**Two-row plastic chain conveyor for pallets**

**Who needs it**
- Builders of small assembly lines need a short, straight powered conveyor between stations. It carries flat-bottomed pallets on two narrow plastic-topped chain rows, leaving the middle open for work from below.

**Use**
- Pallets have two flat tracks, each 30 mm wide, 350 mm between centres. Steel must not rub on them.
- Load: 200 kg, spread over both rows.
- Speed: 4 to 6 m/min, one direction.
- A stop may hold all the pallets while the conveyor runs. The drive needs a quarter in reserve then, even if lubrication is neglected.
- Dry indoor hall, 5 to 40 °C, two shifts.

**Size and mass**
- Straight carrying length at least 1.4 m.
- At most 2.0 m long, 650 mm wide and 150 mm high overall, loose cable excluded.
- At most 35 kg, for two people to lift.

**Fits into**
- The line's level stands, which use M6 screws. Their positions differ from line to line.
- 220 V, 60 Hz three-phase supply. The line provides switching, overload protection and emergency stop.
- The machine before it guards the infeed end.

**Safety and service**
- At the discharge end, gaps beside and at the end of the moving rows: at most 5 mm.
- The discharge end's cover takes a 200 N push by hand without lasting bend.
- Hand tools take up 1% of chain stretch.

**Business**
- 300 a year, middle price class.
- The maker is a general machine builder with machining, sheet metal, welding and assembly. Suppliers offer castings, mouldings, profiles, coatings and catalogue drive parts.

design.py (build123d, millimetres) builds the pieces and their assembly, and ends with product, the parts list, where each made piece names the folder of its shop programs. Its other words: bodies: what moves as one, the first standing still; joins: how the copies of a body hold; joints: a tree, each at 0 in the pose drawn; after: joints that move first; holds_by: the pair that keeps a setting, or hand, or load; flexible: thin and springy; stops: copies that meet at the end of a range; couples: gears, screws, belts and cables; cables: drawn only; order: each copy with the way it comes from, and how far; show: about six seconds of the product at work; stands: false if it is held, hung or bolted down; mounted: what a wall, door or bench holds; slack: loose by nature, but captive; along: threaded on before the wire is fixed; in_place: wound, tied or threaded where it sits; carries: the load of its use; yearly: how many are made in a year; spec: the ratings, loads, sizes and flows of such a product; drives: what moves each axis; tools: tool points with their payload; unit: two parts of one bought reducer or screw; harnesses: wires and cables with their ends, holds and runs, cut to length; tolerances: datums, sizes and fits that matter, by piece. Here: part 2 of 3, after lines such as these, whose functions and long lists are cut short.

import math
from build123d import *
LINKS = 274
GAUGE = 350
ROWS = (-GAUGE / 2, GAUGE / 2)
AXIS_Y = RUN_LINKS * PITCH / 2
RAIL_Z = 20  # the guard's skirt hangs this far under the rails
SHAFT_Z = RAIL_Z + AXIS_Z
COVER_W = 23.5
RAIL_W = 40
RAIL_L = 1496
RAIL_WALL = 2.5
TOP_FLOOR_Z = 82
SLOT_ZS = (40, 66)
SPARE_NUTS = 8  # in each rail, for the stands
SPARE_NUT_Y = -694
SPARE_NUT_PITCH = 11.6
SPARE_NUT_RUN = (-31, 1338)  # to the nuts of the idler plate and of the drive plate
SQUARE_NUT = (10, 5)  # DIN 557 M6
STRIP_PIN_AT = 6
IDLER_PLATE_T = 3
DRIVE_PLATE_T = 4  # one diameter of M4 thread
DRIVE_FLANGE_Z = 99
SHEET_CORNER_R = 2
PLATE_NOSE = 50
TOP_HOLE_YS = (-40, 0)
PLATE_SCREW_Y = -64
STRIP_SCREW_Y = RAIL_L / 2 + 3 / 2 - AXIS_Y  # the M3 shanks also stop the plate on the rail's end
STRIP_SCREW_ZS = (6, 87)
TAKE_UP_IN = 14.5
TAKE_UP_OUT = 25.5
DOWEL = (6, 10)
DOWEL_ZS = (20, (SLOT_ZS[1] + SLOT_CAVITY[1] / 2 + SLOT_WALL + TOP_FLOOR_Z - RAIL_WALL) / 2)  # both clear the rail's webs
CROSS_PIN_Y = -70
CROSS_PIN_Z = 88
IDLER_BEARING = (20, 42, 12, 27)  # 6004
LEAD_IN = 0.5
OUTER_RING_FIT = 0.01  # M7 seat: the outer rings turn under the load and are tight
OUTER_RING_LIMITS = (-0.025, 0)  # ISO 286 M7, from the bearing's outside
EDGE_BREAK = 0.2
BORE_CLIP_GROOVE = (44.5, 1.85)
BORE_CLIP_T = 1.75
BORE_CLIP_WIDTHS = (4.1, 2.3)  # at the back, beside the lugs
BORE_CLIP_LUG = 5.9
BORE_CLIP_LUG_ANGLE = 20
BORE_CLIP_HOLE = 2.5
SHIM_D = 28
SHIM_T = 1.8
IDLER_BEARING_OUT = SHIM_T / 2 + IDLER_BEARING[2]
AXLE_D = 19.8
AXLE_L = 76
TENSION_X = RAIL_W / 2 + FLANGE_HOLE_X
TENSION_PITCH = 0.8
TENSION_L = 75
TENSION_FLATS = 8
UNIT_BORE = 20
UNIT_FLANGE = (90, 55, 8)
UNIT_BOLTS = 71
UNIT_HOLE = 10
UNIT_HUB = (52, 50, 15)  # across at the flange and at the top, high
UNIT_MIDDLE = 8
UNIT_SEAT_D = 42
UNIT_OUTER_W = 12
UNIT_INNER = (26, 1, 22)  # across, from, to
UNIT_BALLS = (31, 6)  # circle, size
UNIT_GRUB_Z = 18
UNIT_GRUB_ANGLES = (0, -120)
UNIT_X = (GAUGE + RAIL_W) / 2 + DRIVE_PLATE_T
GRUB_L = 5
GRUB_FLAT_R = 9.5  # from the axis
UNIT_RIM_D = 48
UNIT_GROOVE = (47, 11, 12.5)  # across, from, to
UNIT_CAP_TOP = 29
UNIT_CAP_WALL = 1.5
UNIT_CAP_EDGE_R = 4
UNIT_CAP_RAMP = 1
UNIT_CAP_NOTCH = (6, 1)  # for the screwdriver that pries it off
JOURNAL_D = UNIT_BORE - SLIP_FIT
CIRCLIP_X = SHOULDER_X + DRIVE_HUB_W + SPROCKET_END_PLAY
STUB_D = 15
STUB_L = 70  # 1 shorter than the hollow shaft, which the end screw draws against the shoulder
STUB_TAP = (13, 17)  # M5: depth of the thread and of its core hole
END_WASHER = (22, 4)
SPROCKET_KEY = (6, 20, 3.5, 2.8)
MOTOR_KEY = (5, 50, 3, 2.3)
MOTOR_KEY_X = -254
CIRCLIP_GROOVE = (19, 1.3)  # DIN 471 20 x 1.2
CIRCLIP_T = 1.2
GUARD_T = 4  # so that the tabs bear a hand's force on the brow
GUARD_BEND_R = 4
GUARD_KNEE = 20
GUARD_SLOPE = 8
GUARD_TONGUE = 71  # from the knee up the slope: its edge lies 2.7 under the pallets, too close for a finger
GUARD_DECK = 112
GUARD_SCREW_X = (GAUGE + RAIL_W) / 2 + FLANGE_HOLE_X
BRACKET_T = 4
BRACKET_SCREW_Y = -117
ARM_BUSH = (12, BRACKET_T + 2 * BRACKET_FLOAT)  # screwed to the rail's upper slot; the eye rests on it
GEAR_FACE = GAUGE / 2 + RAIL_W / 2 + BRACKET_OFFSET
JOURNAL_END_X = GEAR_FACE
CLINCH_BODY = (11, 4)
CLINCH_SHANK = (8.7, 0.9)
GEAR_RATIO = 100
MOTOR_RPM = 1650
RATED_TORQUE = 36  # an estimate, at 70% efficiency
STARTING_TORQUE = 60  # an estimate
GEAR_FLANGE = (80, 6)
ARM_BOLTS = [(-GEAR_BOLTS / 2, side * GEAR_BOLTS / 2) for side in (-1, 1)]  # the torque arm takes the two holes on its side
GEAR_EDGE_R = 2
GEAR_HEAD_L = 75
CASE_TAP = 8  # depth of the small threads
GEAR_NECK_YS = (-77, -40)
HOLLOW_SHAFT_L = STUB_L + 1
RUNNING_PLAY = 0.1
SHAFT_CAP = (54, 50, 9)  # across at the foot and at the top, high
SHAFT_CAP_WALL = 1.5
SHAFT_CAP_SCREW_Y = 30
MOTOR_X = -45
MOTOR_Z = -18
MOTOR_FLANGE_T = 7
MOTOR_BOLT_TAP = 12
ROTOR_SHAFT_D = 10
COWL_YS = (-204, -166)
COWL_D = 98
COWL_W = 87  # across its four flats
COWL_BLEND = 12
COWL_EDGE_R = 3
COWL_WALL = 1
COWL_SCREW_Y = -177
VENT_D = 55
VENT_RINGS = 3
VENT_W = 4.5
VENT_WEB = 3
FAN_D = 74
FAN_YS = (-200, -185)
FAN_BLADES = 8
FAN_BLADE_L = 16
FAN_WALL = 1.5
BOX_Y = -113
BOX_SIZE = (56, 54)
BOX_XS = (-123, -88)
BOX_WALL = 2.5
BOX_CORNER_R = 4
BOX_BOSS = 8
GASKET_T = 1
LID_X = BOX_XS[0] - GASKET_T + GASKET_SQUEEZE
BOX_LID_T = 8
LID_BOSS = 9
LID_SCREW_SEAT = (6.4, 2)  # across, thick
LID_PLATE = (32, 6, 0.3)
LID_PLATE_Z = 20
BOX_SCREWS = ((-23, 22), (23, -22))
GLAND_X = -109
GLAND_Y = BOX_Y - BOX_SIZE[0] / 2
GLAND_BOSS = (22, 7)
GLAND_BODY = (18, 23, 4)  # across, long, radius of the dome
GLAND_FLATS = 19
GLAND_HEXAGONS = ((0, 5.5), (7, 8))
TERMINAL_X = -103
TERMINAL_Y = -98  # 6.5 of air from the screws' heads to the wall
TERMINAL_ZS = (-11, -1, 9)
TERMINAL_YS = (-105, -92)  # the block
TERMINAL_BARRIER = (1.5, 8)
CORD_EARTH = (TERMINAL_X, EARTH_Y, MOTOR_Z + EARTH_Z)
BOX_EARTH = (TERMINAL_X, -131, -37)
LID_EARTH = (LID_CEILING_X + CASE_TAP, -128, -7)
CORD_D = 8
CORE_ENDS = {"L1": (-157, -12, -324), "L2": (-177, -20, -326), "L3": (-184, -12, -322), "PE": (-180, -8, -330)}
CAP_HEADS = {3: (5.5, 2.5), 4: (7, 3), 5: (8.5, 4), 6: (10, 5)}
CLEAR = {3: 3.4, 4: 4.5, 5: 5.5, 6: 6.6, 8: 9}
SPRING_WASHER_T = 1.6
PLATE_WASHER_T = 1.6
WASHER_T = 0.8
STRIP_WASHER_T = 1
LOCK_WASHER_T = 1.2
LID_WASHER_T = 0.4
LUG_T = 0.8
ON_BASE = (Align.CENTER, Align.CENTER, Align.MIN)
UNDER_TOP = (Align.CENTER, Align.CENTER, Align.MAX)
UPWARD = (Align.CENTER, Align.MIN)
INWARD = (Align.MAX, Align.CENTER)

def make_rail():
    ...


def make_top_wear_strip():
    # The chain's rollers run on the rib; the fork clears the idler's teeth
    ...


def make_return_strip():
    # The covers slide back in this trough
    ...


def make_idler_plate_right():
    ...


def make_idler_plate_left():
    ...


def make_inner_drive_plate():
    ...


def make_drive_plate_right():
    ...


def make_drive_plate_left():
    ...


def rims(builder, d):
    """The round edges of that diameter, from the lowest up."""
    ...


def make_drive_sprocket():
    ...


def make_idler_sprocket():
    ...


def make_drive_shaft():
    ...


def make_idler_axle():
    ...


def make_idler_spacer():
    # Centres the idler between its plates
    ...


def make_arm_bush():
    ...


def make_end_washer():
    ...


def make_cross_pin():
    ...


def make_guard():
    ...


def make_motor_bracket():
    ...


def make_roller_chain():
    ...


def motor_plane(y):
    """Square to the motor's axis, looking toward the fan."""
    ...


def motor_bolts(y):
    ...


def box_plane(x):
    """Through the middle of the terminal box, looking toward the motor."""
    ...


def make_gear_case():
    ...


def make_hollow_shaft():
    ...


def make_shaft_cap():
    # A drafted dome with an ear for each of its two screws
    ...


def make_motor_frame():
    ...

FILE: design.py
def make_motor_rotor():
    fan_back, fan_front = FAN_YS
    with BuildPart() as rotor:
        with BuildSketch(motor_plane(0)):
            Circle(ROTOR_SHAFT_D / 2)
        extrude(amount=-fan_front)
        with BuildSketch(motor_plane(fan_front)):
            Circle(FAN_D / 2)
        extrude(amount=FAN_WALL)
        with BuildSketch(motor_plane(fan_front)):
            Circle(ROTOR_SHAFT_D)
            with PolarLocations(FAN_D / 2 - FAN_WALL, FAN_BLADES):
                Rectangle(FAN_BLADE_L, FAN_WALL, align=INWARD)
        extrude(amount=fan_front - fan_back)
    return rotor.part


def make_fan_cowl():
    back, front = COWL_YS
    with BuildPart() as cowl:
        with BuildSketch(motor_plane(front)) as outline:
            Circle(COWL_D / 2)
            Rectangle(COWL_W, COWL_W, mode=Mode.INTERSECT)
            fillet(outline.vertices(), COWL_BLEND)
        extrude(amount=front - back)
        fillet(cowl.edges().group_by(Axis.Y)[0], COWL_EDGE_R)
        offset(amount=-COWL_WALL, openings=cowl.faces().sort_by(Axis.Y)[-1])
        with BuildSketch(motor_plane(back)):
            for k in range(VENT_RINGS):
                radius = VENT_D / 2 - k * (VENT_W + VENT_WEB)
                Circle(radius)
                Circle(radius - VENT_W, mode=Mode.SUBTRACT)
            with PolarLocations(0, 2, angular_range=180):
                Rectangle(COWL_W, VENT_WEB, mode=Mode.SUBTRACT)
        extrude(amount=-COWL_WALL, mode=Mode.SUBTRACT)
        with Locations((MOTOR_X, COWL_SCREW_Y, MOTOR_Z)):
            Hole(CLEAR[3] / 2)
    return cowl.part


def box_room(x, boss):
    """The inside of the terminal box, between the bosses for the lid's screws."""
    length, height = BOX_SIZE
    with BuildSketch(box_plane(x)) as room:
        RectangleRounded(length - 2 * BOX_WALL, height - 2 * BOX_WALL, BOX_CORNER_R - BOX_WALL)
        with Locations(*BOX_SCREWS):
            RectangleRounded(boss, boss, 1, mode=Mode.SUBTRACT)
    return room.sketch


def make_terminal_box():
    rim, base = BOX_XS
    length, height = BOX_SIZE
    boss_d, boss_l = GLAND_BOSS
    entry = Plane((GLAND_X, GLAND_Y, MOTOR_Z), z_dir=(0, 1, 0))
    with BuildPart() as box:
        with BuildSketch(box_plane(rim)):
            RectangleRounded(length, height, BOX_CORNER_R)
        extrude(amount=base - rim)
        extrude(box_room(rim, BOX_BOSS), amount=base - rim - BOX_WALL, mode=Mode.SUBTRACT)
        with Locations(*[box_plane(rim) * Pos(*at) for at in BOX_SCREWS]):
            Hole(3 / 2, CASE_TAP)  # M3
        with Locations(entry):
            Cylinder(boss_d / 2, boss_l, align=ON_BASE)
            Hole(16 / 2, boss_l)  # M16 x 1.5
        with Locations(*[Plane(at, z_dir=(1, 0, 0)) for at in (CORD_EARTH, BOX_EARTH)]):
            Cylinder(BOX_BOSS / 2, base - TERMINAL_X, align=ON_BASE)
            Hole(4 / 2, CASE_TAP)  # M4
    return box.part


def make_terminal_lid():
    length, height = BOX_SIZE
    seat_d, seat_t = LID_SCREW_SEAT
    plate_l, plate_h, plate_t = LID_PLATE
    with BuildPart() as lid:
        with BuildSketch(box_plane(LID_X)):
            RectangleRounded(length, height, BOX_CORNER_R)
        extrude(amount=-BOX_LID_T)
        fillet(lid.edges().group_by(Axis.X)[0], GEAR_EDGE_R)
        extrude(box_room(LID_X, LID_BOSS), amount=BOX_WALL - BOX_LID_T, mode=Mode.SUBTRACT)
        with Locations(*[box_plane(LID_X - BOX_LID_T) * Pos(*at) * Rot(X=180) for at in BOX_SCREWS]):
            CounterBoreHole(CLEAR[3] / 2, seat_d / 2, BOX_LID_T - seat_t)
        with Locations(Plane(LID_EARTH, z_dir=(-1, 0, 0))):
            Cylinder(BOX_BOSS / 2, CASE_TAP, align=ON_BASE)
            Hole(4 / 2, CASE_TAP)  # M4
        # Small plate along the upper edge
        with BuildSketch(box_plane(LID_X - BOX_LID_T)):
            with Locations((0, LID_PLATE_Z)):
                RectangleRounded(plate_l, plate_h, SHEET_CORNER_R)
        extrude(amount=-plate_t)
    return lid.part


def make_lid_gasket():
    with BuildPart() as gasket:
        with BuildSketch(box_plane(BOX_XS[0])):
            RectangleRounded(*BOX_SIZE, BOX_CORNER_R)
            with Locations(*BOX_SCREWS):
                Circle(CLEAR[3] / 2, mode=Mode.SUBTRACT)
        extrude(amount=-GASKET_T)
        extrude(box_room(BOX_XS[0], BOX_BOSS), amount=-GASKET_T, mode=Mode.SUBTRACT)
    return gasket.part


def make_terminal_block():
    # Three poles U, V and W, each walled at both sides and the back so that its lug can't swing
    floor = BOX_XS[1] - BOX_WALL
    pole = TERMINAL_ZS[1] - TERMINAL_ZS[0]
    front, back = TERMINAL_YS
    barrier_t, barrier_h = TERMINAL_BARRIER
    top = Plane((TERMINAL_X - barrier_h, front, MOTOR_Z + TERMINAL_ZS[1]), x_dir=(0, 0, 1), z_dir=(-1, 0, 0))
    with BuildPart() as block:
        with BuildSketch(top):
            Rectangle(3 * pole + barrier_t, back - front, align=UPWARD)
        extrude(amount=top.origin.X - floor)
        with BuildSketch(top):
            with GridLocations(pole, 0, 3, 1):
                Rectangle(pole - barrier_t, back - front - barrier_t, align=UPWARD)
        extrude(amount=-barrier_h, mode=Mode.SUBTRACT)
        with Locations(top * Pos(0, TERMINAL_Y - front, -barrier_h)):
            with GridLocations(pole, 0, 3, 1):
                Hole(4 / 2, CASE_TAP)  # M4
    return block.part


def make_cable_gland():
    body_d, body_l, dome_r = GLAND_BODY
    with BuildPart() as gland:
        Cylinder(body_d / 2, body_l, align=ON_BASE)
        fillet(gland.edges().sort_by(Axis.Z)[-1], dome_r)
        for z, height in GLAND_HEXAGONS:
            with BuildSketch(Plane.XY.offset(z)):
                RegularPolygon(GLAND_FLATS / 2, 6, major_radius=False)
            extrude(amount=height)
        Cylinder(16 / 2, GLAND_BOSS[1], align=UNDER_TOP)
        Hole(CORD_D / 2)
    return gland.part


# Bearing unit UFL004, bought: z = 0 lies on the plate, the bolts lie on x

def make_bearing_housing():
    length, width, thickness = UNIT_FLANGE
    foot_d, top_d, height = UNIT_HUB
    groove_d, groove_from, groove_to = UNIT_GROOVE
    middle_r, ear_r = width / 2, (length - UNIT_BOLTS) / 2
    tangent = Vector(1, 0).rotate(Axis.Z, math.degrees(math.acos((middle_r - ear_r) / (UNIT_BOLTS / 2))))
    ear = Vector(UNIT_BOLTS / 2, 0)
    with BuildPart() as housing:
        with BuildSketch():
            Polygon((0, 0), ear, ear + tangent * ear_r, tangent * middle_r, align=None)
            mirror(about=Plane.XZ)
            with Locations(ear):
                Circle(ear_r)
                Circle(UNIT_HOLE / 2, mode=Mode.SUBTRACT)
            Circle(middle_r)
            mirror(about=Plane.YZ)
        extrude(amount=thickness)
        with Locations((0, 0, thickness)):
            Cone(foot_d / 2, top_d / 2, height - thickness, align=ON_BASE)
        # Groove and rim for the cap
        with BuildSketch(Plane.XZ):
            with Locations((groove_d / 2, groove_from)):
                Rectangle(foot_d - groove_d, groove_to - groove_from, align=Align.MIN)
            with Locations((UNIT_RIM_D / 2, groove_to)):
                Rectangle(foot_d - UNIT_RIM_D, height - groove_to, align=Align.MIN)
        revolve(axis=Axis.Z, mode=Mode.SUBTRACT)
        chamfer(rims(housing, UNIT_RIM_D)[-1], LEAD_IN)
        with Locations((0, 0, UNIT_MIDDLE)):
            Sphere(UNIT_SEAT_D / 2, mode=Mode.SUBTRACT)  # the insert swivels 2 degrees in this seat
    return housing.part


def make_bearing_cap():
    # Covers the shaft's end, the ring and its set screws
    groove_d, mouth, groove_to = UNIT_GROOVE
    notch_w, notch_h = UNIT_CAP_NOTCH
    inside, barb = (UNIT_RIM_D + RUNNING_PLAY) / 2, (groove_d + RUNNING_PLAY) / 2
    with BuildPart() as cap:
        with Locations((0, 0, mouth)):
            Cylinder(inside + UNIT_CAP_WALL, UNIT_CAP_TOP - mouth, align=ON_BASE)
        fillet(cap.edges().sort_by(Axis.Z)[-1], UNIT_CAP_EDGE_R)
        offset(amount=-UNIT_CAP_WALL, openings=cap.faces().sort_by(Axis.Z)[0])
        with BuildSketch(Plane.XZ):
            Polygon((inside, mouth), (inside, groove_to), (barb, groove_to), (barb, mouth + UNIT_CAP_RAMP), align=None)
        revolve(axis=Axis.Z)
        with Locations((0, -inside, mouth)):
            Box(notch_w, notch_w, notch_h, align=ON_BASE, mode=Mode.SUBTRACT)
    return cap.part


def make_drive_bearing_outer():
    ball_circle, ball_d = UNIT_BALLS
    with BuildPart() as race:
        with Locations((0, 0, UNIT_MIDDLE)):
            Sphere(UNIT_SEAT_D / 2)
            Cylinder(UNIT_SEAT_D, UNIT_OUTER_W, mode=Mode.INTERSECT)
            Hole((UNIT_INNER[0] + RUNNING_PLAY) / 2)
            Cylinder((ball_circle + ball_d + RUNNING_PLAY) / 2, ball_d + RUNNING_PLAY, mode=Mode.SUBTRACT)
    return race.part


def grub_seats(radius):
    """The places of a bearing unit's set screws, with z pointing away from the shaft."""
    return [Pos(Z=UNIT_GRUB_Z) * Rot(Z=angle) * Rot(X=-90) * Pos(Z=radius) for angle in UNIT_GRUB_ANGLES]


def make_drive_bearing_inner():
    outside, start, end = UNIT_INNER
    ball_circle, ball_d = UNIT_BALLS
    with BuildPart() as race:
        with Locations((0, 0, start)):
            Cylinder(outside / 2, end - start, align=ON_BASE)
        with Locations((0, 0, UNIT_MIDDLE)):
            Cylinder((ball_circle + ball_d) / 2, ball_d)
        Hole(UNIT_BORE / 2)
        chamfer(rims(race, UNIT_BORE), LEAD_IN)
        with Locations(*grub_seats(outside / 2)):
            Hole(5 / 2, GRUB_L)  # M5
    return race.part


# Standard parts

def cap_screw(d, length):
    head_d, key = CAP_HEADS[d]
    with BuildPart() as screw:
        Cylinder(head_d / 2, d, align=ON_BASE)
        Cylinder(d / 2, length, align=UNDER_TOP)
        ends = screw.edges().group_by(Axis.Z)
        chamfer(ends[0] + ends[-1], 0.1 * d)
        with BuildSketch(Plane.XY.offset(d)):
            RegularPolygon(key / 2, 6, major_radius=False)
        extrude(amount=-0.55 * d, mode=Mode.SUBTRACT)
    return screw.part


def pan_screw(d, length, head_d, head_h):
    with BuildPart() as screw:
        Cylinder(head_d / 2, head_h, align=ON_BASE)
        fillet(screw.edges().sort_by(Axis.Z)[-1], head_h / 2)
        Cylinder(d / 2, length, align=UNDER_TOP)
        with BuildSketch(Plane.XY.offset(head_h)):
            with PolarLocations(0, 2, angular_range=180):
                Rectangle(d, d / 4)
        extrude(amount=-head_h / 2, mode=Mode.SUBTRACT)
    return screw.part


def button_screw(d, length, head_d, key):
    crown, rim = (0.63 * key, 0.55 * d), (head_d / 2, 0.08 * d)
    with BuildPart() as screw:
        with BuildSketch(Plane.XZ):
            with BuildLine():
                Polyline(crown, (0, crown[1]), (0, -length), (d / 2, -length), (d / 2, 0), (head_d / 2, 0), rim)
                RadiusArc(rim, crown, -d)
            make_face()
        revolve(axis=Axis.Z)
        with BuildSketch(Plane.XY.offset(crown[1])):
            RegularPolygon(key / 2, 6, major_radius=False)
        extrude(amount=-0.35 * d, mode=Mode.SUBTRACT)
    return screw.part


def make_plate_screw():
    return cap_screw(6, 16)


def make_gearhead_screw():
    return cap_screw(6, 16)


def make_motor_screw():
    return cap_screw(5, 16)


def make_end_screw():
    return cap_screw(5, 16)


def make_set_screw():
    with BuildPart() as screw:
        Cylinder(5 / 2, GRUB_L, align=UNDER_TOP)
        chamfer(screw.edges().sort_by(Axis.Z)[0], LEAD_IN)
        with BuildSketch():
            RegularPolygon(2.5 / 2, 6, major_radius=False)
        extrude(amount=-2, mode=Mode.SUBTRACT)
    return screw.part


def make_dowel():
    d, length = DOWEL
    with BuildPart() as dowel:
        Cylinder(d / 2, length, align=ON_BASE)
        chamfer(rims(dowel, d), 0.1 * d)
    return dowel.part


def make_strip_screw():
    return cap_screw(3, 12)


def make_cover_screw():
    return pan_screw(3, 8, 5.6, 2.4)


def make_terminal_screw():
    return pan_screw(4, 8, 8, 3.1)


def make_guard_screw():
    return button_screw(4, 10, 7.6, 2.5)


def hexagon(flats, height):
    with BuildPart() as blank:
        Cylinder(0.58 * flats, height, align=ON_BASE)
        chamfer(blank.edges().filter_by(GeomType.CIRCLE), 0.12 * height)
        with BuildSketch():
            RegularPolygon(flats / 2, 6, major_radius=False)
        extrude(amount=height, mode=Mode.INTERSECT)
    return blank.part


def hex_screw(d, length, flats, head_h):
    """ISO 4017, threaded to the head."""
    with BuildPart() as screw:
        Cylinder(d / 2, length, align=UNDER_TOP)
        chamfer(screw.edges().sort_by(Axis.Z)[0], LEAD_IN)
        add(hexagon(flats, head_h))
    return screw.part


def make_tension_screw():
    return hex_screw(5, TENSION_L, TENSION_FLATS, 3.5)


def make_arm_screw():
    # An open spanner reaches it from above, beside the motor
    return hex_screw(6, 20, 10, 4)


def make_housing_screw():
    return hex_screw(8, 22, 13, 5.3)


def hex_nut(d, flats, height):
    with BuildPart() as nut:
        add(hexagon(flats, height))
        Hole(d / 2)
    return nut.part


def make_slot_nut():
    # Square, for twice a hexagon's seat on the slot's lips
    flats, height = SQUARE_NUT
    with BuildPart() as nut:
        Box(flats, flats, height, align=ON_BASE)
        chamfer(nut.edges().filter_by(Plane.XY), EDGE_BREAK)
        Hole(6 / 2)
    return nut.part


def make_spare_nut():
    return hex_nut(6, 10, 5.2)


def make_housing_nut():
    with BuildPart() as nut:
        add(hexagon(13, 8))
        Cylinder(17.9 / 2, 1.2, align=ON_BASE)
        with Locations((0, 0, 1.2)):
            Cone(17.9 / 2, 12 / 2, 1.3, align=ON_BASE)
        Hole(8 / 2)
    return nut.part


def make_clinch_nut():
    # z = 0 lies on the bracket's back
    body_d, body_h = CLINCH_BODY
    shank_d, shank_h = CLINCH_SHANK
    with BuildPart() as nut:
        Cylinder(body_d / 2, body_h, align=ON_BASE)
        Cylinder(shank_d / 2, shank_h, align=UNDER_TOP)
        Hole(6 / 2)
    return nut.part


def make_locknut():
    # Locks a tension screw against the back of the nose flange
    return hex_nut(5, TENSION_FLATS, 2.7)


def ring(bore, outside, width):
    with BuildPart() as plain:
        Cylinder(outside / 2, width, align=ON_BASE)
        Hole(bore / 2)
    return plain.part


def make_guard_washer():
    return ring(4.3, 9, WASHER_T)


def make_plate_washer():
    return ring(6.4, 12, PLATE_WASHER_T)


def split_washer(bore, outside, thickness):
    with BuildPart() as washer:
        add(ring(bore, outside, thickness))
        with Locations(Location((outside / 2, 0, thickness / 2), (30, 0, 0))):
            Box(outside, 0.3, 4 * thickness, mode=Mode.SUBTRACT)
    return washer.part


def make_spring_washer():
    return split_washer(6.1, 9.9, SPRING_WASHER_T)


def make_end_lock_washer():
    return split_washer(5.1, 8.8, SPRING_WASHER_T)


def make_strip_washer():
    return split_washer(3.1, 5.6, STRIP_WASHER_T)


def make_lock_washer():
    return split_washer(4.1, 7, LOCK_WASHER_T)


def make_lid_lock_washer():
    # Keeps a lid screw tight as the gasket settles
    with BuildPart() as washer:
        add(ring(3.2, 6, LID_WASHER_T))
        with PolarLocations(3, 9):
            Box(1.5, 0.5, LID_WASHER_T, align=ON_BASE, mode=Mode.SUBTRACT)
    return washer.part


def outer_ring(bore, outside, width, land):
    """With its balls and seals, which stand back from both faces."""
    with BuildPart() as race:
        add(ring(land + RUNNING_PLAY, outside, width))
        with Locations((0, 0, 0), (0, 0, width)):
            Cylinder((outside + bore - land) / 2, 0.6, mode=Mode.SUBTRACT)
    return race.part


def inner_ring(bore, outside, width, land):
    return ring(bore, land, width)


def make_idler_bearing_outer():
    return outer_ring(*IDLER_BEARING)


def make_idler_bearing_inner():
    return inner_ring(*IDLER_BEARING)


def parallel_key(width, length):
    with BuildPart() as key:
        with BuildSketch():
            SlotOverall(length, width)
        extrude(amount=width)
        ends = key.edges().group_by(Axis.Z)
        chamfer(ends[0] + ends[-1], 0.3)
    return key.part


def make_sprocket_key():
    return parallel_key(*SPROCKET_KEY[:2])


def make_motor_key():
    return parallel_key(*MOTOR_KEY[:2])


def make_circlip():
    # DIN 471 20 x 1.2, sprung into its groove
    seat = CIRCLIP_GROOVE[0] / 2
    with BuildPart() as clip:
        with BuildSketch():
            with Locations((0, 0.5)):
                Circle(seat + 2.1)
            with Locations((0, -seat)):
                RectangleRounded(11.6, 7, 1.5)
                Rectangle(3.6, 8, mode=Mode.SUBTRACT)
            Circle(seat, mode=Mode.SUBTRACT)
            with Locations((-3.8, -seat - 1.4), (3.8, -seat - 1.4)):
                Circle(1, mode=Mode.SUBTRACT)
        extrude(amount=CIRCLIP_T)
    return clip.part


def make_bore_circlip():
    # DIN 472 42 x 1.75, sprung into its groove
    seat = BORE_CLIP_GROOVE[0] / 2
    back, waist = BORE_CLIP_WIDTHS
    with BuildPart() as clip:
        with BuildSketch():
            Circle(seat)
            with Locations((0, (waist - back) / 2)):
                Circle(seat - (back + waist) / 2, mode=Mode.SUBTRACT)
            Rectangle(2 * BORE_CLIP_LUG, seat, align=(Align.CENTER, Align.MAX), mode=Mode.SUBTRACT)
            with PolarLocations(seat - BORE_CLIP_LUG / 2, 2, -90 - BORE_CLIP_LUG_ANGLE, 4 * BORE_CLIP_LUG_ANGLE):
                RectangleRounded(BORE_CLIP_LUG, BORE_CLIP_LUG, 1)
                Circle(BORE_CLIP_HOLE / 2, mode=Mode.SUBTRACT)
            Circle(seat, mode=Mode.INTERSECT)
        extrude(amount=BORE_CLIP_T)
    return clip.part


def make_shim_ring():
    return ring(IDLER_BEARING[0] + 0.1, SHIM_D, SHIM_T)


# Places

def across(x, y, z, side=1):
    """A place whose z points across the conveyor, toward that side, and whose y points up."""
    return Plane((x, y, z), x_dir=(0, side, 0), z_dir=(side, 0, 0)).location


# The four rail faces from the motor's side on: the row's x, and the way the face looks
FACES = [(x, side) for x in ROWS for side in (-1, 1)]
OUTER_FACE = GAUGE / 2 + RAIL_W / 2
GEARMOTOR = Pos(-GEAR_FACE, AXIS_Y, SHAFT_Z)
GUARD_SEAT = Pos(0, AXIS_Y, RAIL_Z + DRIVE_FLANGE_Z)
STRIP_START = -AXIS_Y - STRIP_SCREW_Y - STRIP_PIN_AT

DRIVE_FIXINGS, IDLER_FIXINGS = [[across(x + side * RAIL_W / 2, end * (AXIS_Y + PLATE_SCREW_Y), RAIL_Z + z, side) for x, side in FACES for z in SLOT_ZS] for end in (1, -1)]
ARM_FIXING = across(-OUTER_FACE, AXIS_Y + BRACKET_SCREW_Y, RAIL_Z + SLOT_ZS[1], -1)
ARM_SCREW_SEAT = ARM_FIXING * Pos(Z=ARM_BUSH[1])
SPARE_FIXINGS = [across(side * OUTER_FACE, SPARE_NUT_Y + k * SPARE_NUT_PITCH, RAIL_Z + SLOT_ZS[0], side) for side in (-1, 1) for k in range(SPARE_NUTS)]
PLATE_SCREW_SEATS = [
    *[place * Pos(Z=DRIVE_PLATE_T + PLATE_WASHER_T) for place in DRIVE_FIXINGS],
    *[place * Pos(Z=IDLER_PLATE_T + PLATE_WASHER_T) for place in IDLER_FIXINGS],
]
GEARHEAD_FIXINGS = [GEARMOTOR * across(0, y, z, -1) for y, z in ARM_BOLTS]
GEARHEAD_SCREW_SEATS = [place * Pos(Z=GEAR_FLANGE[1]) for place in GEARHEAD_FIXINGS]
GUARD_SCREW_SEATS = [GUARD_SEAT * Pos(side * GUARD_SCREW_X, y, GUARD_T + WASHER_T) for side in (-1, 1) for y in TOP_HOLE_YS]
BEHIND_LIPS = Pos(Z=-RAIL_WALL) * Rot(X=180)
UNIT_SEATS = [across(side * UNIT_X, AXIS_Y, SHAFT_Z, side) for side in (-1, 1)]
UNIT_FIXINGS = [seat * place for seat in UNIT_SEATS for place in GridLocations(UNIT_BOLTS, 0, 2, 1)]
SET_SCREW_SEATS = [unit * seat * Pos(Z=tip + GRUB_L) for unit in UNIT_SEATS for seat, tip in zip(grub_seats(0), (GRUB_FLAT_R, JOURNAL_D / 2))]
END_WASHER_SEAT = GEARMOTOR * across(-HOLLOW_SHAFT_L, 0, 0, -1)
STRIP_SCREW_SEATS = [across(x + side * (RAIL_W / 2 + IDLER_PLATE_T), -AXIS_Y - STRIP_SCREW_Y, RAIL_Z + z, side) for x, side in FACES for z in STRIP_SCREW_ZS]
LID_SEATS = [across(LID_X - LID_SCREW_SEAT[1], BOX_Y + y, MOTOR_Z + z, -1) for y, z in BOX_SCREWS]
COVER_SCREW_SEATS = [
    *[across(-GEAR_HEAD_L - SHAFT_CAP_WALL, side * SHAFT_CAP_SCREW_Y, 0, -1) for side in (-1, 1)],
    *[seat * Pos(Z=LID_WASHER_T) for seat in LID_SEATS],
]
COWL_SCREW_SEATS = [Pos(MOTOR_X, COWL_SCREW_Y, MOTOR_Z) * Rot(Y=turn) * Pos(Z=COWL_W / 2) for turn in (0, 180)]
EARTH_SEATS = [GEARMOTOR * across(*at, side) * Pos(Z=LUG_T) for at, side in ((CORD_EARTH, -1), (BOX_EARTH, -1), (LID_EARTH, 1))]
GLAND_SEAT = GEARMOTOR * Pos(GLAND_X, GLAND_Y, MOTOR_Z) * Rot(X=90)

if __name__ == "__main__":
    rail, top_wear_strip, return_strip = make_rail(), make_top_wear_strip(), make_return_strip()

    idler_plate_right, idler_plate_left, inner_drive_plate = make_idler_plate_right(), make_idler_plate_left(), make_inner_drive_plate()
    bearing_housing, drive_sprocket, sprocket_key, circlip = make_bearing_housing(), make_drive_sprocket(), make_sprocket_key(), make_circlip()
    drive_bearing_outer, drive_bearing_inner = make_drive_bearing_outer(), make_drive_bearing_inner()
    idler_bearing_outer, idler_bearing_inner = make_idler_bearing_outer(), make_idler_bearing_inner()
    bore_circlip, shim_ring, strip_washer = make_bore_circlip(), make_shim_ring(), make_strip_washer()
    idler_sprocket, idler_axle, idler_spacer = make_idler_sprocket(), make_idler_axle(), make_idler_spacer()
    roller_chain = make_roller_chain()
    clinch_nut, gearhead_screw, motor_screw, lock_washer = make_clinch_nut(), make_gearhead_screw(), make_motor_screw(), make_lock_washer()
    plate_screw, spring_washer, slot_nut, strip_screw = make_plate_screw(), make_spring_washer(), make_slot_nut(), make_strip_screw()
    tension_screw, housing_screw, guard_screw, guard_washer = make_tension_screw(), make_housing_screw(), make_guard_screw(), make_guard_washer()
    cover_screw, lid_lock_washer, terminal_screw, locknut = make_cover_screw(), make_lid_lock_washer(), make_terminal_screw(), make_locknut()
    dowel, cross_pin, housing_nut, set_screw = make_dowel(), make_cross_pin(), make_housing_nut(), make_set_screw()
    plate_washer, spare_nut = make_plate_washer(), make_spare_nut()

    assembly = Compound(children=[
        *[Pos(x, 0, RAIL_Z) * rail for x in ROWS],  # Rail
        *[Pos(x, STRIP_START, RAIL_Z + TOP_FLOOR_Z) * top_wear_strip for x in ROWS],  # Top wear strip
        *[Pos(x, STRIP_START, RAIL_Z + RAIL_WALL) * return_strip for x in ROWS],  # Return strip
        *[across(x, -AXIS_Y - CROSS_PIN_Y, RAIL_Z + CROSS_PIN_Z) * cross_pin for x in ROWS],  # Cross pin

        Pos(-OUTER_FACE, AXIS_Y, RAIL_Z) * make_drive_plate_left(),  # Drive plate left-1
        Pos(OUTER_FACE, AXIS_Y, RAIL_Z) * make_drive_plate_right(),  # Drive plate right-1
        *[Pos(x, AXIS_Y, RAIL_Z) * inner_drive_plate for x in (ROWS[0] + RAIL_W / 2, ROWS[1] - RAIL_W / 2 - DRIVE_PLATE_T)],  # Inner drive plate
        *[across(side * UNIT_X, AXIS_Y + PLATE_SCREW_Y, RAIL_Z + z, -side) * dowel for side in (-1, 1) for z in DOWEL_ZS],  # Dowel
        *[seat * bearing_housing for seat in UNIT_SEATS],  # Bearing housing
        *[seat * drive_bearing_outer for seat in UNIT_SEATS],  # Drive bearing outer
        *[seat * drive_bearing_inner for seat in UNIT_SEATS],  # Drive bearing inner
        *[place * Pos(Z=-DRIVE_PLATE_T) * Rot(X=180) * housing_screw for place in UNIT_FIXINGS],  # Housing screw
        *[place * Pos(Z=UNIT_FLANGE[2]) * housing_nut for place in UNIT_FIXINGS],  # Housing nut
        *[seat * set_screw for seat in SET_SCREW_SEATS],  # Set screw
        UNIT_SEATS[1] * make_bearing_cap(),  # Bearing cap-1
        across(0, AXIS_Y, SHAFT_Z) * make_drive_shaft(),  # Drive shaft-1
        *[across(x, AXIS_Y, SHAFT_Z) * drive_sprocket for x in ROWS],  # Drive sprocket
        *[Pos(x, AXIS_Y, SHAFT_Z + UNIT_BORE / 2 - SPROCKET_KEY[2]) * sprocket_key for x in ROWS],  # Sprocket key
        Pos(MOTOR_KEY_X, AXIS_Y, SHAFT_Z + STUB_D / 2 - MOTOR_KEY[2]) * make_motor_key(),  # Motor key-1
        *[across(side * CIRCLIP_X, AXIS_Y, SHAFT_Z, side) * circlip for side in (-1, 1)],  # Circlip
        END_WASHER_SEAT * make_end_washer(),  # End washer-1
        END_WASHER_SEAT * Pos(Z=END_WASHER[1]) * make_end_lock_washer(),  # End lock washer-1
        END_WASHER_SEAT * Pos(Z=END_WASHER[1] + SPRING_WASHER_T) * make_end_screw(),  # End screw-1

        *[Pos(x - RAIL_W / 2, -AXIS_Y, RAIL_Z) * Rot(Z=180) * idler_plate_right for x in ROWS],  # Idler plate right
        *[Pos(x + RAIL_W / 2, -AXIS_Y, RAIL_Z) * Rot(Z=180) * idler_plate_left for x in ROWS],  # Idler plate left
        *[across(x, -AXIS_Y, SHAFT_Z) * idler_sprocket for x in ROWS],  # Idler sprocket
        *[across(x, -AXIS_Y, SHAFT_Z) * idler_axle for x in ROWS],  # Idler axle
        *[across(x + side * IDLER_BEARING_OUT, -AXIS_Y, SHAFT_Z, -side) * idler_bearing_outer for x, side in FACES],  # Idler bearing outer
        *[across(x + side * IDLER_BEARING_OUT, -AXIS_Y, SHAFT_Z, -side) * idler_bearing_inner for x, side in FACES],  # Idler bearing inner
        *[across(x - BORE_CLIP_T / 2, -AXIS_Y, SHAFT_Z) * bore_circlip for x in ROWS],  # Bore circlip
        *[across(x - SHIM_T / 2, -AXIS_Y, SHAFT_Z) * shim_ring for x in ROWS],  # Shim ring
        *[across(x + side * IDLER_BEARING_OUT, -AXIS_Y, SHAFT_Z, side) * idler_spacer for x, side in FACES],  # Idler spacer
        *[Pos(x + side * TENSION_X, -AXIS_Y - PLATE_NOSE, SHAFT_Z) * Rot(X=90) * tension_screw for x, side in FACES],  # Tension screw
        *[Pos(x + side * TENSION_X, IDLER_PLATE_T - AXIS_Y - PLATE_NOSE, SHAFT_Z) * Rot(X=-90) * locknut for x, side in FACES],  # Locknut

        *[Pos(x, 0, SHAFT_Z) * roller_chain for x in ROWS],  # Roller chain

        Pos(-OUTER_FACE, AXIS_Y, RAIL_Z) * make_motor_bracket(),  # Motor bracket-1
        *[place * Pos(Z=-BRACKET_T) * Rot(X=180) * clinch_nut for place in GEARHEAD_FIXINGS],  # Clinch nut
        ARM_FIXING * make_arm_bush(),  # Arm bush-1
        ARM_SCREW_SEAT * Pos(Z=SPRING_WASHER_T) * make_arm_screw(),  # Arm screw-1
        GEARMOTOR * make_gear_case(),  # Gear case-1
        GEARMOTOR * make_hollow_shaft(),  # Hollow shaft-1
        GEARMOTOR * make_shaft_cap(),  # Shaft cap-1
        GEARMOTOR * make_motor_frame(),  # Motor frame-1
        *[GEARMOTOR * seat * motor_screw for seat in motor_bolts(GEAR_NECK_YS[0] - MOTOR_FLANGE_T)],  # Motor screw
        GEARMOTOR * make_motor_rotor(),  # Motor rotor-1
        GEARMOTOR * make_fan_cowl(),  # Fan cowl-1
        GEARMOTOR * make_terminal_box(),  # Terminal box-1
        GEARMOTOR * make_terminal_block(),  # Terminal block-1
        GEARMOTOR * make_lid_gasket(),  # Lid gasket-1
        GEARMOTOR * make_terminal_lid(),  # Terminal lid-1
        *[GEARMOTOR * seat * lid_lock_washer for seat in LID_SEATS],  # Lid lock washer
        GLAND_SEAT * make_cable_gland(),  # Cable gland-1
        *[GEARMOTOR * seat * cover_screw for seat in COVER_SCREW_SEATS],  # Cover screw
        *[GEARMOTOR * seat * cover_screw for seat in COWL_SCREW_SEATS],  # Cowl screw
        *[GEARMOTOR * across(TERMINAL_X - LUG_T, TERMINAL_Y, MOTOR_Z + z, -1) * terminal_screw for z in TERMINAL_ZS],  # Terminal screw
        *[seat * lock_washer for seat in EARTH_SEATS],  # Earth lock washer
        *[seat * Pos(Z=LOCK_WASHER_T) * terminal_screw for seat in EARTH_SEATS],  # Earth screw

        GUARD_SEAT * make_guard(),  # Guard-1
        *[seat * Pos(Z=-WASHER_T) * guard_washer for seat in GUARD_SCREW_SEATS],  # Guard washer
        *[seat * lock_washer for seat in GUARD_SCREW_SEATS],  # Lock washer
        *[seat * Pos(Z=LOCK_WASHER_T) * guard_screw for seat in GUARD_SCREW_SEATS],  # Guard screw

        *[place * BEHIND_LIPS * slot_nut for place in DRIVE_FIXINGS + IDLER_FIXINGS + [ARM_FIXING]],  # Slot nut
        *[place * BEHIND_LIPS * spare_nut for place in SPARE_FIXINGS],  # Spare nut
        *[seat * Pos(Z=-PLATE_WASHER_T) * plate_washer for seat in PLATE_SCREW_SEATS],  # Plate washer
        *[seat * spring_washer for seat in PLATE_SCREW_SEATS + GEARHEAD_SCREW_SEATS + [ARM_SCREW_SEAT]],  # Spring washer
        *[seat * Pos(Z=SPRING_WASHER_T) * plate_screw for seat in PLATE_SCREW_SEATS],  # Plate screw
        *[seat * Pos(Z=SPRING_WASHER_T) * gearhead_screw for seat in GEARHEAD_SCREW_SEATS],  # Gearhead screw
        *[seat * strip_washer for seat in STRIP_SCREW_SEATS],  # Strip washer
        *[seat * Pos(Z=STRIP_WASHER_T) * strip_screw for seat in STRIP_SCREW_SEATS],  # Strip screw
    ])


# Assembly order

def copies(piece, *numbers):
    return [f"{piece}-{n}" for n in numbers]


def pair(piece, n):
    """The n-th pair of copies of a piece that is used in twos."""
    return copies(piece, 2 * n - 1, 2 * n)


def put(names, way, travel):
    return {"put": names, "from": list(way), "travel": travel}


def screw_on(plate, side):
    """Washers and screws of one plate: 1 to 4 at the drive, 5 to 8 at the idlers."""
    return [put(pair(piece, plate), (side, 0, 0), 100) for piece in ("Plate washer", "Spring washer", "Plate screw")]


def spares_of(row):
    return range((row - 1) * SPARE_NUTS + 1, row * SPARE_NUTS + 1)


def rail_group(row):
    faces = (2 * row - 1, 2 * row)
    return {"group": f"rail {row}", "steps": [
        {"put": [f"Rail-{row}"]},
        put([f"Top wear strip-{row}", f"Return strip-{row}"], (0, -1, 0), RAIL_L + 10),
        put([f"Cross pin-{row}"], (1, 0, 0), 50),
        *[put([f"Spare nut-{n}"], (0, -1, 0), 160) for n in reversed(spares_of(row))],
        *([put(["Slot nut-17"], (0, 1, 0), 80)] if row == 1 else []),
        put([nut for face in faces for nut in pair("Slot nut", face)], (0, 1, 0), 30),
        put([nut for face in faces for nut in pair("Slot nut", face + 4)], (0, -1, 0), 30)]}


def cheek_group(row, plate, side):
    # A mandrel centres the unit on the plate's hole while its nuts are tightened
    return {"group": f"cheek {row}", "steps": [
        {"put": [plate]},
        put(pair("Dowel", row), (-side, 0, 0), 20),
        put([f"{part}-{row}" for part in ("Bearing housing", "Drive bearing outer", "Drive bearing inner")], (side, 0, 0), 30),
        put(pair("Housing screw", row), (-side, 0, 0), 30),
        put(pair("Housing nut", row), (side, 0, 0), 20)]}


def idler_steps(row):
    sides = ((2 * row - 1, -1), (2 * row, 1))
    bearings = [put([f"Idler bearing outer-{n}", f"Idler bearing inner-{n}"], (side, 0, 0), 20) for n, side in sides]
    return [
        {"group": f"idler {row}", "steps": [
            {"put": [f"Idler sprocket-{row}"]},
            put([f"Bore circlip-{row}"], (1, 0, 0), 20),
            bearings[0], put([f"Shim ring-{row}"], (1, 0, 0), 20), bearings[1],
            put([f"Idler axle-{row}"], (1, 0, 0), AXLE_L),
            *[put([f"Idler spacer-{n}"], (side, 0, 0), 40) for n, side in sides]]},
        put([f"Idler plate right-{row}"], (-1, 0, 0), 30), *screw_on(2 * row + 3, -1),
        put([f"@idler {row}"], (1, 0, 0), AXLE_L),
        put([f"Idler plate left-{row}"], (1, 0, 0), 30), *screw_on(2 * row + 4, 1),
        *[put([f"Locknut-{n}"], (side, 0, 0), 30) for n, side in sides],
        put(pair("Tension screw", row), (0, -1, 0), 90),
        *[put(pair(piece, n), (side, 0, 0), 30) for n, side in sides for piece in ("Strip washer", "Strip screw")]]


def gearmotor_group():
    """The gearmotor as it is delivered, then its torque arm."""
    return {"group": "gearmotor", "steps": [
        {"put": GEARMOTOR_PARTS},
        *[{"put": copies("Motor screw", n, n + 2), "path": [[0, -20, 0], [0, 0, 50 * side]]} for n, side in ((1, -1), (2, 1))],
        put(["Cowl screw-1"], (0, 0, 1), 20),
        put(["Cowl screw-2"], (0, 0, -1), 20),
        put(["@bracket"], (1, 0, 0), 40),
        put(pair("Spring washer", 9), (-1, 0, 0), 100),
        put(pair("Gearhead screw", 1), (-1, 0, 0), 100)]}


def tapped(d, pitch, start, way, depth):
    return {"male": False, "d": d, "pitch": pitch, "from": list(start), "to": list(Vector(start) + Vector(way) * depth)}


def on_motor(x, y, z):
    return list(GEARMOTOR.position + Vector(x, y, z))


IDLER_PLATES = ["Idler plate right-1", "Idler plate left-1", "Idler plate right-2", "Idler plate left-2"]
GEARMOTOR_UNIT = "gear motor with hollow-shaft hypoid reducer, 90 W, 220 V three-phase, 100:1, bore 15"
GEARMOTOR_PARTS = ["Gear case-1", "Hollow shaft-1", "Motor frame-1", "Motor rotor-1", "Fan cowl-1", "Terminal box-1", "Terminal block-1"]
BEARING_UNIT = "oval flanged bearing unit UFL004, self-aligning, sealed, shaft 20, bolts 71 apart"
SEALED_6004 = {"bought": "ball bearing 6004-2RS C3, sealed, 20 x 42 x 12", "material": "bearing steel 100Cr6", "finish": "bright steel"}
MOTOR_PAINT = "#474c57 paint"
PLATED = {"material": "mild steel S235", "finish": "zinc steel"}
BLACK_C45 = {"material": "steel C45", "finish": "blackened steel"}
BLACK_TURNED = {"material": "free-cutting steel 11SMnPb30", "finish": "blackened steel"}
LOCK_WASHER = {"bought": "spring lock washer M4, DIN 7980, square section, 4.1 x 7 x 1.2", "material": "zinc steel", "finish": "zinc steel", "grams": 0.2}
CORES = list(zip(CORE_ENDS, ("red", "white", "black", "green"), ["Terminal block-1"] * 3 + ["Terminal box-1"], [*[(TERMINAL_X, TERMINAL_Y, MOTOR_Z + z) for z in TERMINAL_ZS], CORD_EARTH]))
# A hand leans on the guard's brow, or on the edge of its tongue
GUARD_HAND_PLACES = [GUARD_SEAT * Pos(0, GUARD_KNEE, GUARD_T) * Rot(X=-GUARD_SLOPE) * Pos(0, y) for y in (GUARD_DECK - GUARD_BEND_R - GUARD_T, -GUARD_TONGUE)]
SCREW_RANGE = [-TAKE_UP_IN * 360 / TENSION_PITCH, TAKE_UP_OUT * 360 / TENSION_PITCH]

product = {
    "name": "Two-row plastic chain conveyor",
    "yearly": 300,
    "pieces": {
        "Rail": {"folder": "rail", "material": "aluminium 6063-T6", "finish": "anodised aluminium"},
        "Top wear strip": {"folder": "top_wear_strip", "material": "UHMW-PE", "finish": "black plastic"},
        "Return strip": {"folder": "return_strip", "material": "UHMW-PE", "finish": "black plastic"},
        "Drive plate left": {"folder": "drive_plate_left", **PLATED},
        "Drive plate right": {"folder": "drive_plate_right", **PLATED},
        "Inner drive plate": {"folder": "inner_drive_plate", **PLATED},
        "Idler plate right": {"folder": "idler_plate_right", **PLATED},
        "Idler plate left": {"folder": "idler_plate_left", **PLATED},
        "Motor bracket": {"folder": "motor_bracket", **PLATED},
        "Guard": {"folder": "guard", "material": "steel S355MC", "finish": "#f0cc1c paint"},
        "Drive shaft": {"folder": "drive_shaft", **BLACK_C45, "threads": [tapped(5, 0.8, (0, 0, -JOURNAL_END_X - STUB_L), (0, 0, 1), STUB_TAP[0])]},
        "Drive sprocket": {"folder": "drive_sprocket", **BLACK_C45},
        "Idler sprocket": {"folder": "idler_sprocket", **BLACK_C45},
        "Idler axle": {"folder": "idler_axle", **BLACK_C45,
                       "threads": [tapped(5, TENSION_PITCH, (-AXLE_D / 2, 0, side * TENSION_X), (1, 0, 0), AXLE_D) for side in (-1, 1)]},
        "Idler spacer": {"folder": "idler_spacer", **BLACK_TURNED},
        "Arm bush": {"folder": "arm_bush", **BLACK_TURNED},
        "End washer": {"folder": "end_washer", **BLACK_TURNED},
        "Cross pin": {"folder": "cross_pin", **BLACK_TURNED},

        # The chain's maker supplies it with its covers on: 2330 g of steel and 550 g of acetal a loop
        "Roller chain": {"bought": f"snap-cover roller chain No. 40, covers {COVER_W} wide, with connecting link, {LINKS} pitches", "material": "steel",
                         "finish": "#e9e5c9 plastic", "inside": "blackened steel", "grams": 2880},
        "Gear case": {"bought": GEARMOTOR_UNIT, "material": "aluminium", "finish": MOTOR_PAINT, "grams": 1500,
                      "threads": [*[tapped(3, 0.5, (-GEAR_HEAD_L, side * SHAFT_CAP_SCREW_Y, 0), (1, 0, 0), CASE_TAP) for side in (-1, 1)],
                                  *[tapped(5, 0.8, seat.position, (0, 1, 0), MOTOR_BOLT_TAP) for seat in motor_bolts(GEAR_NECK_YS[0])]]},
        "Hollow shaft": {"bought": GEARMOTOR_UNIT, "material": "steel", "finish": "steel", "grams": 190},
        "Shaft cap": {"bought": f"safety cap for the hollow shaft, {SHAFT_CAP[0]} mm", "material": "PP", "finish": "#38383a plastic", "grams": 10},
        "Motor frame": {"bought": GEARMOTOR_UNIT, "material": "aluminium", "finish": MOTOR_PAINT, "grams": 2050,
                        "threads": [tapped(3, 0.5, (MOTOR_X, COWL_SCREW_Y, MOTOR_Z + side * (COWL_W / 2 - COWL_WALL)), (0, 0, -side), CASE_TAP) for side in (-1, 1)]},
        "Motor rotor": {"bought": GEARMOTOR_UNIT, "material": "steel", "finish": "#d5d8c0 plastic", "grams": 240},
        "Fan cowl": {"bought": GEARMOTOR_UNIT, "material": "steel", "finish": MOTOR_PAINT, "grams": 130},
        "Terminal box": {"bought": GEARMOTOR_UNIT, "material": "aluminium", "finish": "#4a4b4d paint", "grams": 90,
                         "threads": [*[tapped(3, 0.5, (BOX_XS[0], BOX_Y + y, MOTOR_Z + z), (1, 0, 0), CASE_TAP) for y, z in BOX_SCREWS],
                                     *[tapped(4, 0.7, at, (1, 0, 0), CASE_TAP) for at in (CORD_EARTH, BOX_EARTH)],
                                     tapped(16, 1.5, (GLAND_X, GLAND_Y, MOTOR_Z), (0, 1, 0), GLAND_BOSS[1])]},
        "Terminal block": {"bought": GEARMOTOR_UNIT, "material": "bakelite", "finish": "black plastic", "grams": 10,
                           "threads": [tapped(4, 0.7, (TERMINAL_X, TERMINAL_Y, MOTOR_Z + z), (1, 0, 0), CASE_TAP) for z in TERMINAL_ZS]},
        # Lid, gasket, shaft cap and the gearmotor's own screws come with it
        "Terminal lid": {"bought": "die-cast terminal box lid, 56 x 54", "material": "aluminium", "finish": "#4a4b4d paint", "grams": 30,
                         "threads": [tapped(4, 0.7, LID_EARTH, (-1, 0, 0), CASE_TAP)]},
        "Lid gasket": {"bought": "flat gasket of the motor's terminal box, NBR, 56 x 54 x 1", "material": "rubber NBR", "finish": "black rubber", "grams": 0.7},
        "Cable gland": {"bought": "nylon cord gland M16 for an 8 mm cord", "material": "PA6", "finish": "black plastic", "grams": 6,
                        "threads": [{"male": True, "d": 16, "pitch": 1.5, "from": [0, 0, 0], "to": [0, 0, -GLAND_BOSS[1]]}]},
        "Bearing housing": {"bought": BEARING_UNIT, "material": "zinc", "finish": "dark grey paint", "grams": 105},
        "Drive bearing outer": {"bought": BEARING_UNIT, "material": "bearing steel 100Cr6 with rubber seals", "finish": "bright steel", "grams": 35},
        "Drive bearing inner": {"bought": BEARING_UNIT, "material": "bearing steel 100Cr6", "finish": "bright steel", "grams": 45,
                                "threads": [tapped(5, 0.8, seat.position, seat.z_axis.direction, (UNIT_INNER[0] - UNIT_BORE) / 2) for seat in grub_seats(UNIT_BORE / 2)]},
        "Bearing cap": {"bought": "closed snap-on end cap for a UFL004 housing, 51 x 18", "material": "PP", "finish": "black plastic", "grams": 6},
        "Idler bearing outer": {**SEALED_6004, "grams": 46},
        "Idler bearing inner": {**SEALED_6004, "grams": 23},
        "Dowel": {"bought": "ISO2338 6x10"},
        "Sprocket key": {"bought": "parallel key DIN6885 A 6 x 6 x 20, steel C45", "material": "steel C45", "finish": "bright steel", "grams": 5.3},
        "Motor key": {"bought": "parallel key DIN6885 A 5 x 5 x 50, steel C45", "material": "steel C45", "finish": "bright steel", "grams": 9.5},
        "Circlip": {"bought": "shaft circlip DIN 471 20 x 1.2, groove 19 x 1.3", "material": "spring steel", "finish": "blackened spring steel", "grams": 1.3, "flexible": True},
        "Bore circlip": {"bought": "bore circlip DIN 472 42 x 1.75, groove 44.5 x 1.85", "material": "spring steel", "finish": "blackened spring steel", "grams": 5.4, "flexible": True},
        "Shim ring": {"bought": "shim ring 20 x 28 x 1.8, steel, DIN 988", "material": "steel strip, cold rolled", "finish": "steel", "grams": 4.2},
        # Screws are of class 8.8 or better; the M6 ones are tightened to 5 N m (the gearhead's to 9), the M8 ones to 20, the set screws to 3
        "Plate screw": {"bought": "ISO4762 M6x16", "finish": "zinc steel"},
        "Plate washer": {"bought": "ISO7089 M6"},
        "Arm screw": {"bought": "ISO4017 M6x20", "finish": "zinc steel"},
        "Tension screw": {"bought": f"ISO4017 M5x{TENSION_L}", "finish": "zinc steel"},
        "Gearhead screw": {"bought": "ISO4762 M6x16", "finish": "zinc steel"},
        "Motor screw": {"bought": "ISO4762 M5x16", "finish": "blackened steel"},
        "Housing screw": {"bought": "ISO4017 M8x22", "finish": "zinc steel"},
        "Housing nut": {"bought": "serrated flange nut M8, class 8, zinc plated, DIN 6923", "material": "steel, class 8", "finish": "zinc steel", "grams": 7.9,
                        "threads": [tapped(8, 1.25, (0, 0, 0), (0, 0, 1), 8)]},
        "Set screw": {"bought": f"ISO4026 M5x{GRUB_L}", "finish": "blackened steel"},
        "End screw": {"bought": "ISO4762 M5x16", "finish": "zinc steel"},
        "End lock washer": {"bought": "spring lock washer M5, DIN 7980, square section, 5.1 x 8.8 x 1.6", "material": "zinc steel", "finish": "zinc steel", "grams": 0.4},
        "Strip screw": {"bought": "ISO4762 M3x12", "finish": "zinc steel"},
        "Strip washer": {"bought": "spring lock washer M3, DIN 7980, square section, 3.1 x 5.6 x 1", "material": "zinc steel", "finish": "zinc steel", "grams": 0.1},
        "Guard screw": {"bought": "ISO7380 M4x10", "finish": "zinc steel"},
        "Guard washer": {"bought": "ISO7089 M4"},
        "Cover screw": {"bought": "ISO7045 M3x8"},
        "Cowl screw": {"bought": "ISO7045 M3x8", "finish": "blackened steel"},
        "Terminal screw": {"bought": "ISO7045 M4x8"},
        "Earth screw": {"bought": "ISO7045 M4x8"},
        "Lock washer": LOCK_WASHER,
        "Earth lock washer": LOCK_WASHER,
        "Lid lock washer": {"bought": "serrated lock washer M3, DIN 6798 A, 3.2 x 6 x 0.4", "material": "zinc steel", "finish": "zinc steel", "grams": 0.06},
        "Clinch nut": {"bought": "CLINCH M6"},
        "Locknut": {"bought": "ISO4035 M5"},
        "Slot nut": {"bought": "square nut M6, DIN 557, 10 x 10 x 5", "material": "zinc steel", "finish": "zinc steel", "grams": 2.9,
                     "threads": [tapped(6, 1, (0, 0, 0), (0, 0, 1), SQUARE_NUT[1])]},
        "Spare nut": {"bought": "ISO4032 M6"},
        "Spring washer": {"bought": "spring lock washer M6, DIN 7980, square section, 6.1 x 9.9 x 1.6", "material": "zinc steel", "finish": "zinc steel", "grams": 0.5},
    },
    "bodies": {
        "frame": ["Rail-1", "Rail-2"],
        "shaft": ["Drive shaft-1", "Hollow shaft-1", "Motor key-1", *pair("Drive sprocket", 1), *pair("Sprocket key", 1), *pair("Circlip", 1),
                  *pair("Drive bearing inner", 1), *copies("Set screw", 1, 2, 3, 4), "End washer-1", "End lock washer-1", "End screw-1"],
        "rotor": ["Motor rotor-1"],
        **{f"axle {row}": [f"Idler axle-{row}", f"Shim ring-{row}", *pair("Idler bearing inner", row), *pair("Idler spacer", row)] for row in (1, 2)},
        **{f"idler {row}": [f"Idler sprocket-{row}", f"Bore circlip-{row}", *pair("Idler bearing outer", row)] for row in (1, 2)},
        # A locknut is slackened before its screw is turned, and tightened after
        **{f"tension screw {n}": [f"Tension screw-{n}", f"Locknut-{n}"] for n in (1, 2, 3, 4)},
        **{f"spare nut {n}": [f"Spare nut-{n}"] for row in (1, 2) for n in spares_of(row)},
    },
    "joins": [
        *[[dowel, plate, "press"] for row, plate in ((1, "Drive plate left-1"), (2, "Drive plate right-1")) for dowel in pair("Dowel", row)],
        *[[bearing, f"Idler sprocket-{row}", "press"] for row in (1, 2) for bearing in pair("Idler bearing outer", row)],
        ["Bearing cap-1", "Bearing housing-2", "snap"],
        # Pressed in after the bracket is plated
        *[[nut, "Motor bracket-1", "press"] for nut in pair("Clinch nut", 1)],
        # The strips lie captive in the rail's channels, each pinned at its idler end
        *[[f"{strip}-{row}", f"Rail-{row}", "rests"] for row in (1, 2) for strip in ("Top wear strip", "Return strip")],
    ],
    # The idler's bearing seat is 42 M7 on both sides of its circlip
    "tolerances": {"Idler sprocket": {"features": [
        {"at": [0, 0, side * IDLER_BEARING_OUT / 2], "size": [OUTER_RING_FIT + limit for limit in OUTER_RING_LIMITS]} for side in (-1, 1)]}},
    "joints": [
        {"name": "drive", "type": "hinge", "on": "frame", "moves": "shaft", "at": [0, AXIS_Y, SHAFT_Z], "axis": [-1, 0, 0]},
        {"name": "motor", "type": "hinge", "on": "frame", "moves": "rotor", "at": on_motor(MOTOR_X, BOX_Y, MOTOR_Z), "axis": [0, 1, 0]},
        *[{"name": f"take-up {row}", "type": "slide", "on": "frame", "moves": f"axle {row}", "at": [x, -AXIS_Y, SHAFT_Z], "axis": [0, -1, 0], "range": [-TAKE_UP_IN, TAKE_UP_OUT]} for row, x in enumerate(ROWS, 1)],
        *[{"name": f"idler {row}", "type": "hinge", "on": f"axle {row}", "moves": f"idler {row}", "at": [x, -AXIS_Y, SHAFT_Z], "axis": [-1, 0, 0]} for row, x in enumerate(ROWS, 1)],
        *[{"name": f"tension screw {n}", "type": "hinge", "on": "frame", "moves": f"tension screw {n}", "at": [x + side * TENSION_X, -AXIS_Y - PLATE_NOSE, SHAFT_Z], "axis": [0, 1, 0], "range": SCREW_RANGE,
           "holds_by": [f"Locknut-{n}", IDLER_PLATES[n - 1]]} for n, (x, side) in enumerate(FACES, 1)],
        # The spare nuts lie loose but captive in their slot; the others can follow the first toward the idler
        *[{"name": f"spare nut {n}", "type": "slide", "on": "frame", "moves": f"spare nut {n}", "at": list((SPARE_FIXINGS[n - 1] * BEHIND_LIPS).position), "axis": [0, 1, 0],
           "range": [SPARE_NUT_RUN[0] if n == spares_of(row)[0] else 0, SPARE_NUT_RUN[1]],
           "after": {f"spare nut {k}": SPARE_NUT_RUN[1] for k in reversed(spares_of(row)) if k > n}, "slack": True} for row in (1, 2) for n in spares_of(row)],
    ],
    "stops": [{"joint": f"take-up {row}", "at": end, "between": [f"Idler axle-{row}", f"Idler plate right-{row}"]} for row in (1, 2) for end in (-TAKE_UP_IN, TAKE_UP_OUT)],
    "couples": [
        {"follows": "motor", "drive": "drive", "ratio": GEAR_RATIO, "between": ["Motor rotor-1", "Hollow shaft-1"], "unit": True},
        *[{"follows": f"idler {row}", "drive": "drive", "between": [f"Idler sprocket-{row}", f"Drive sprocket-{row}"], "belt": f"Roller chain-{row}"} for row in (1, 2)],
        *[{"follows": f"take-up {row}", "drive": f"tension screw {2 * row - 1}", "ratio": TENSION_PITCH / 360, "between": [f"Idler axle-{row}", f"Tension screw-{2 * row - 1}"]} for row in (1, 2)],
        # The two screws of an axle are turned alike, each with the spanner; neither drives the other
        *[{"follows": f"tension screw {2 * row}", "drive": f"take-up {row}", "ratio": 360 / TENSION_PITCH, "between": [f"Tension screw-{2 * row}", f"Idler axle-{row}"]} for row in (1, 2)],
    ],
    "drives": [{"joint": "drive", "by": ["Motor frame-1", "Motor rotor-1"], "rated": RATED_TORQUE, "peak": STARTING_TORQUE, "speed": 6 * MOTOR_RPM / GEAR_RATIO, "brake": False}],
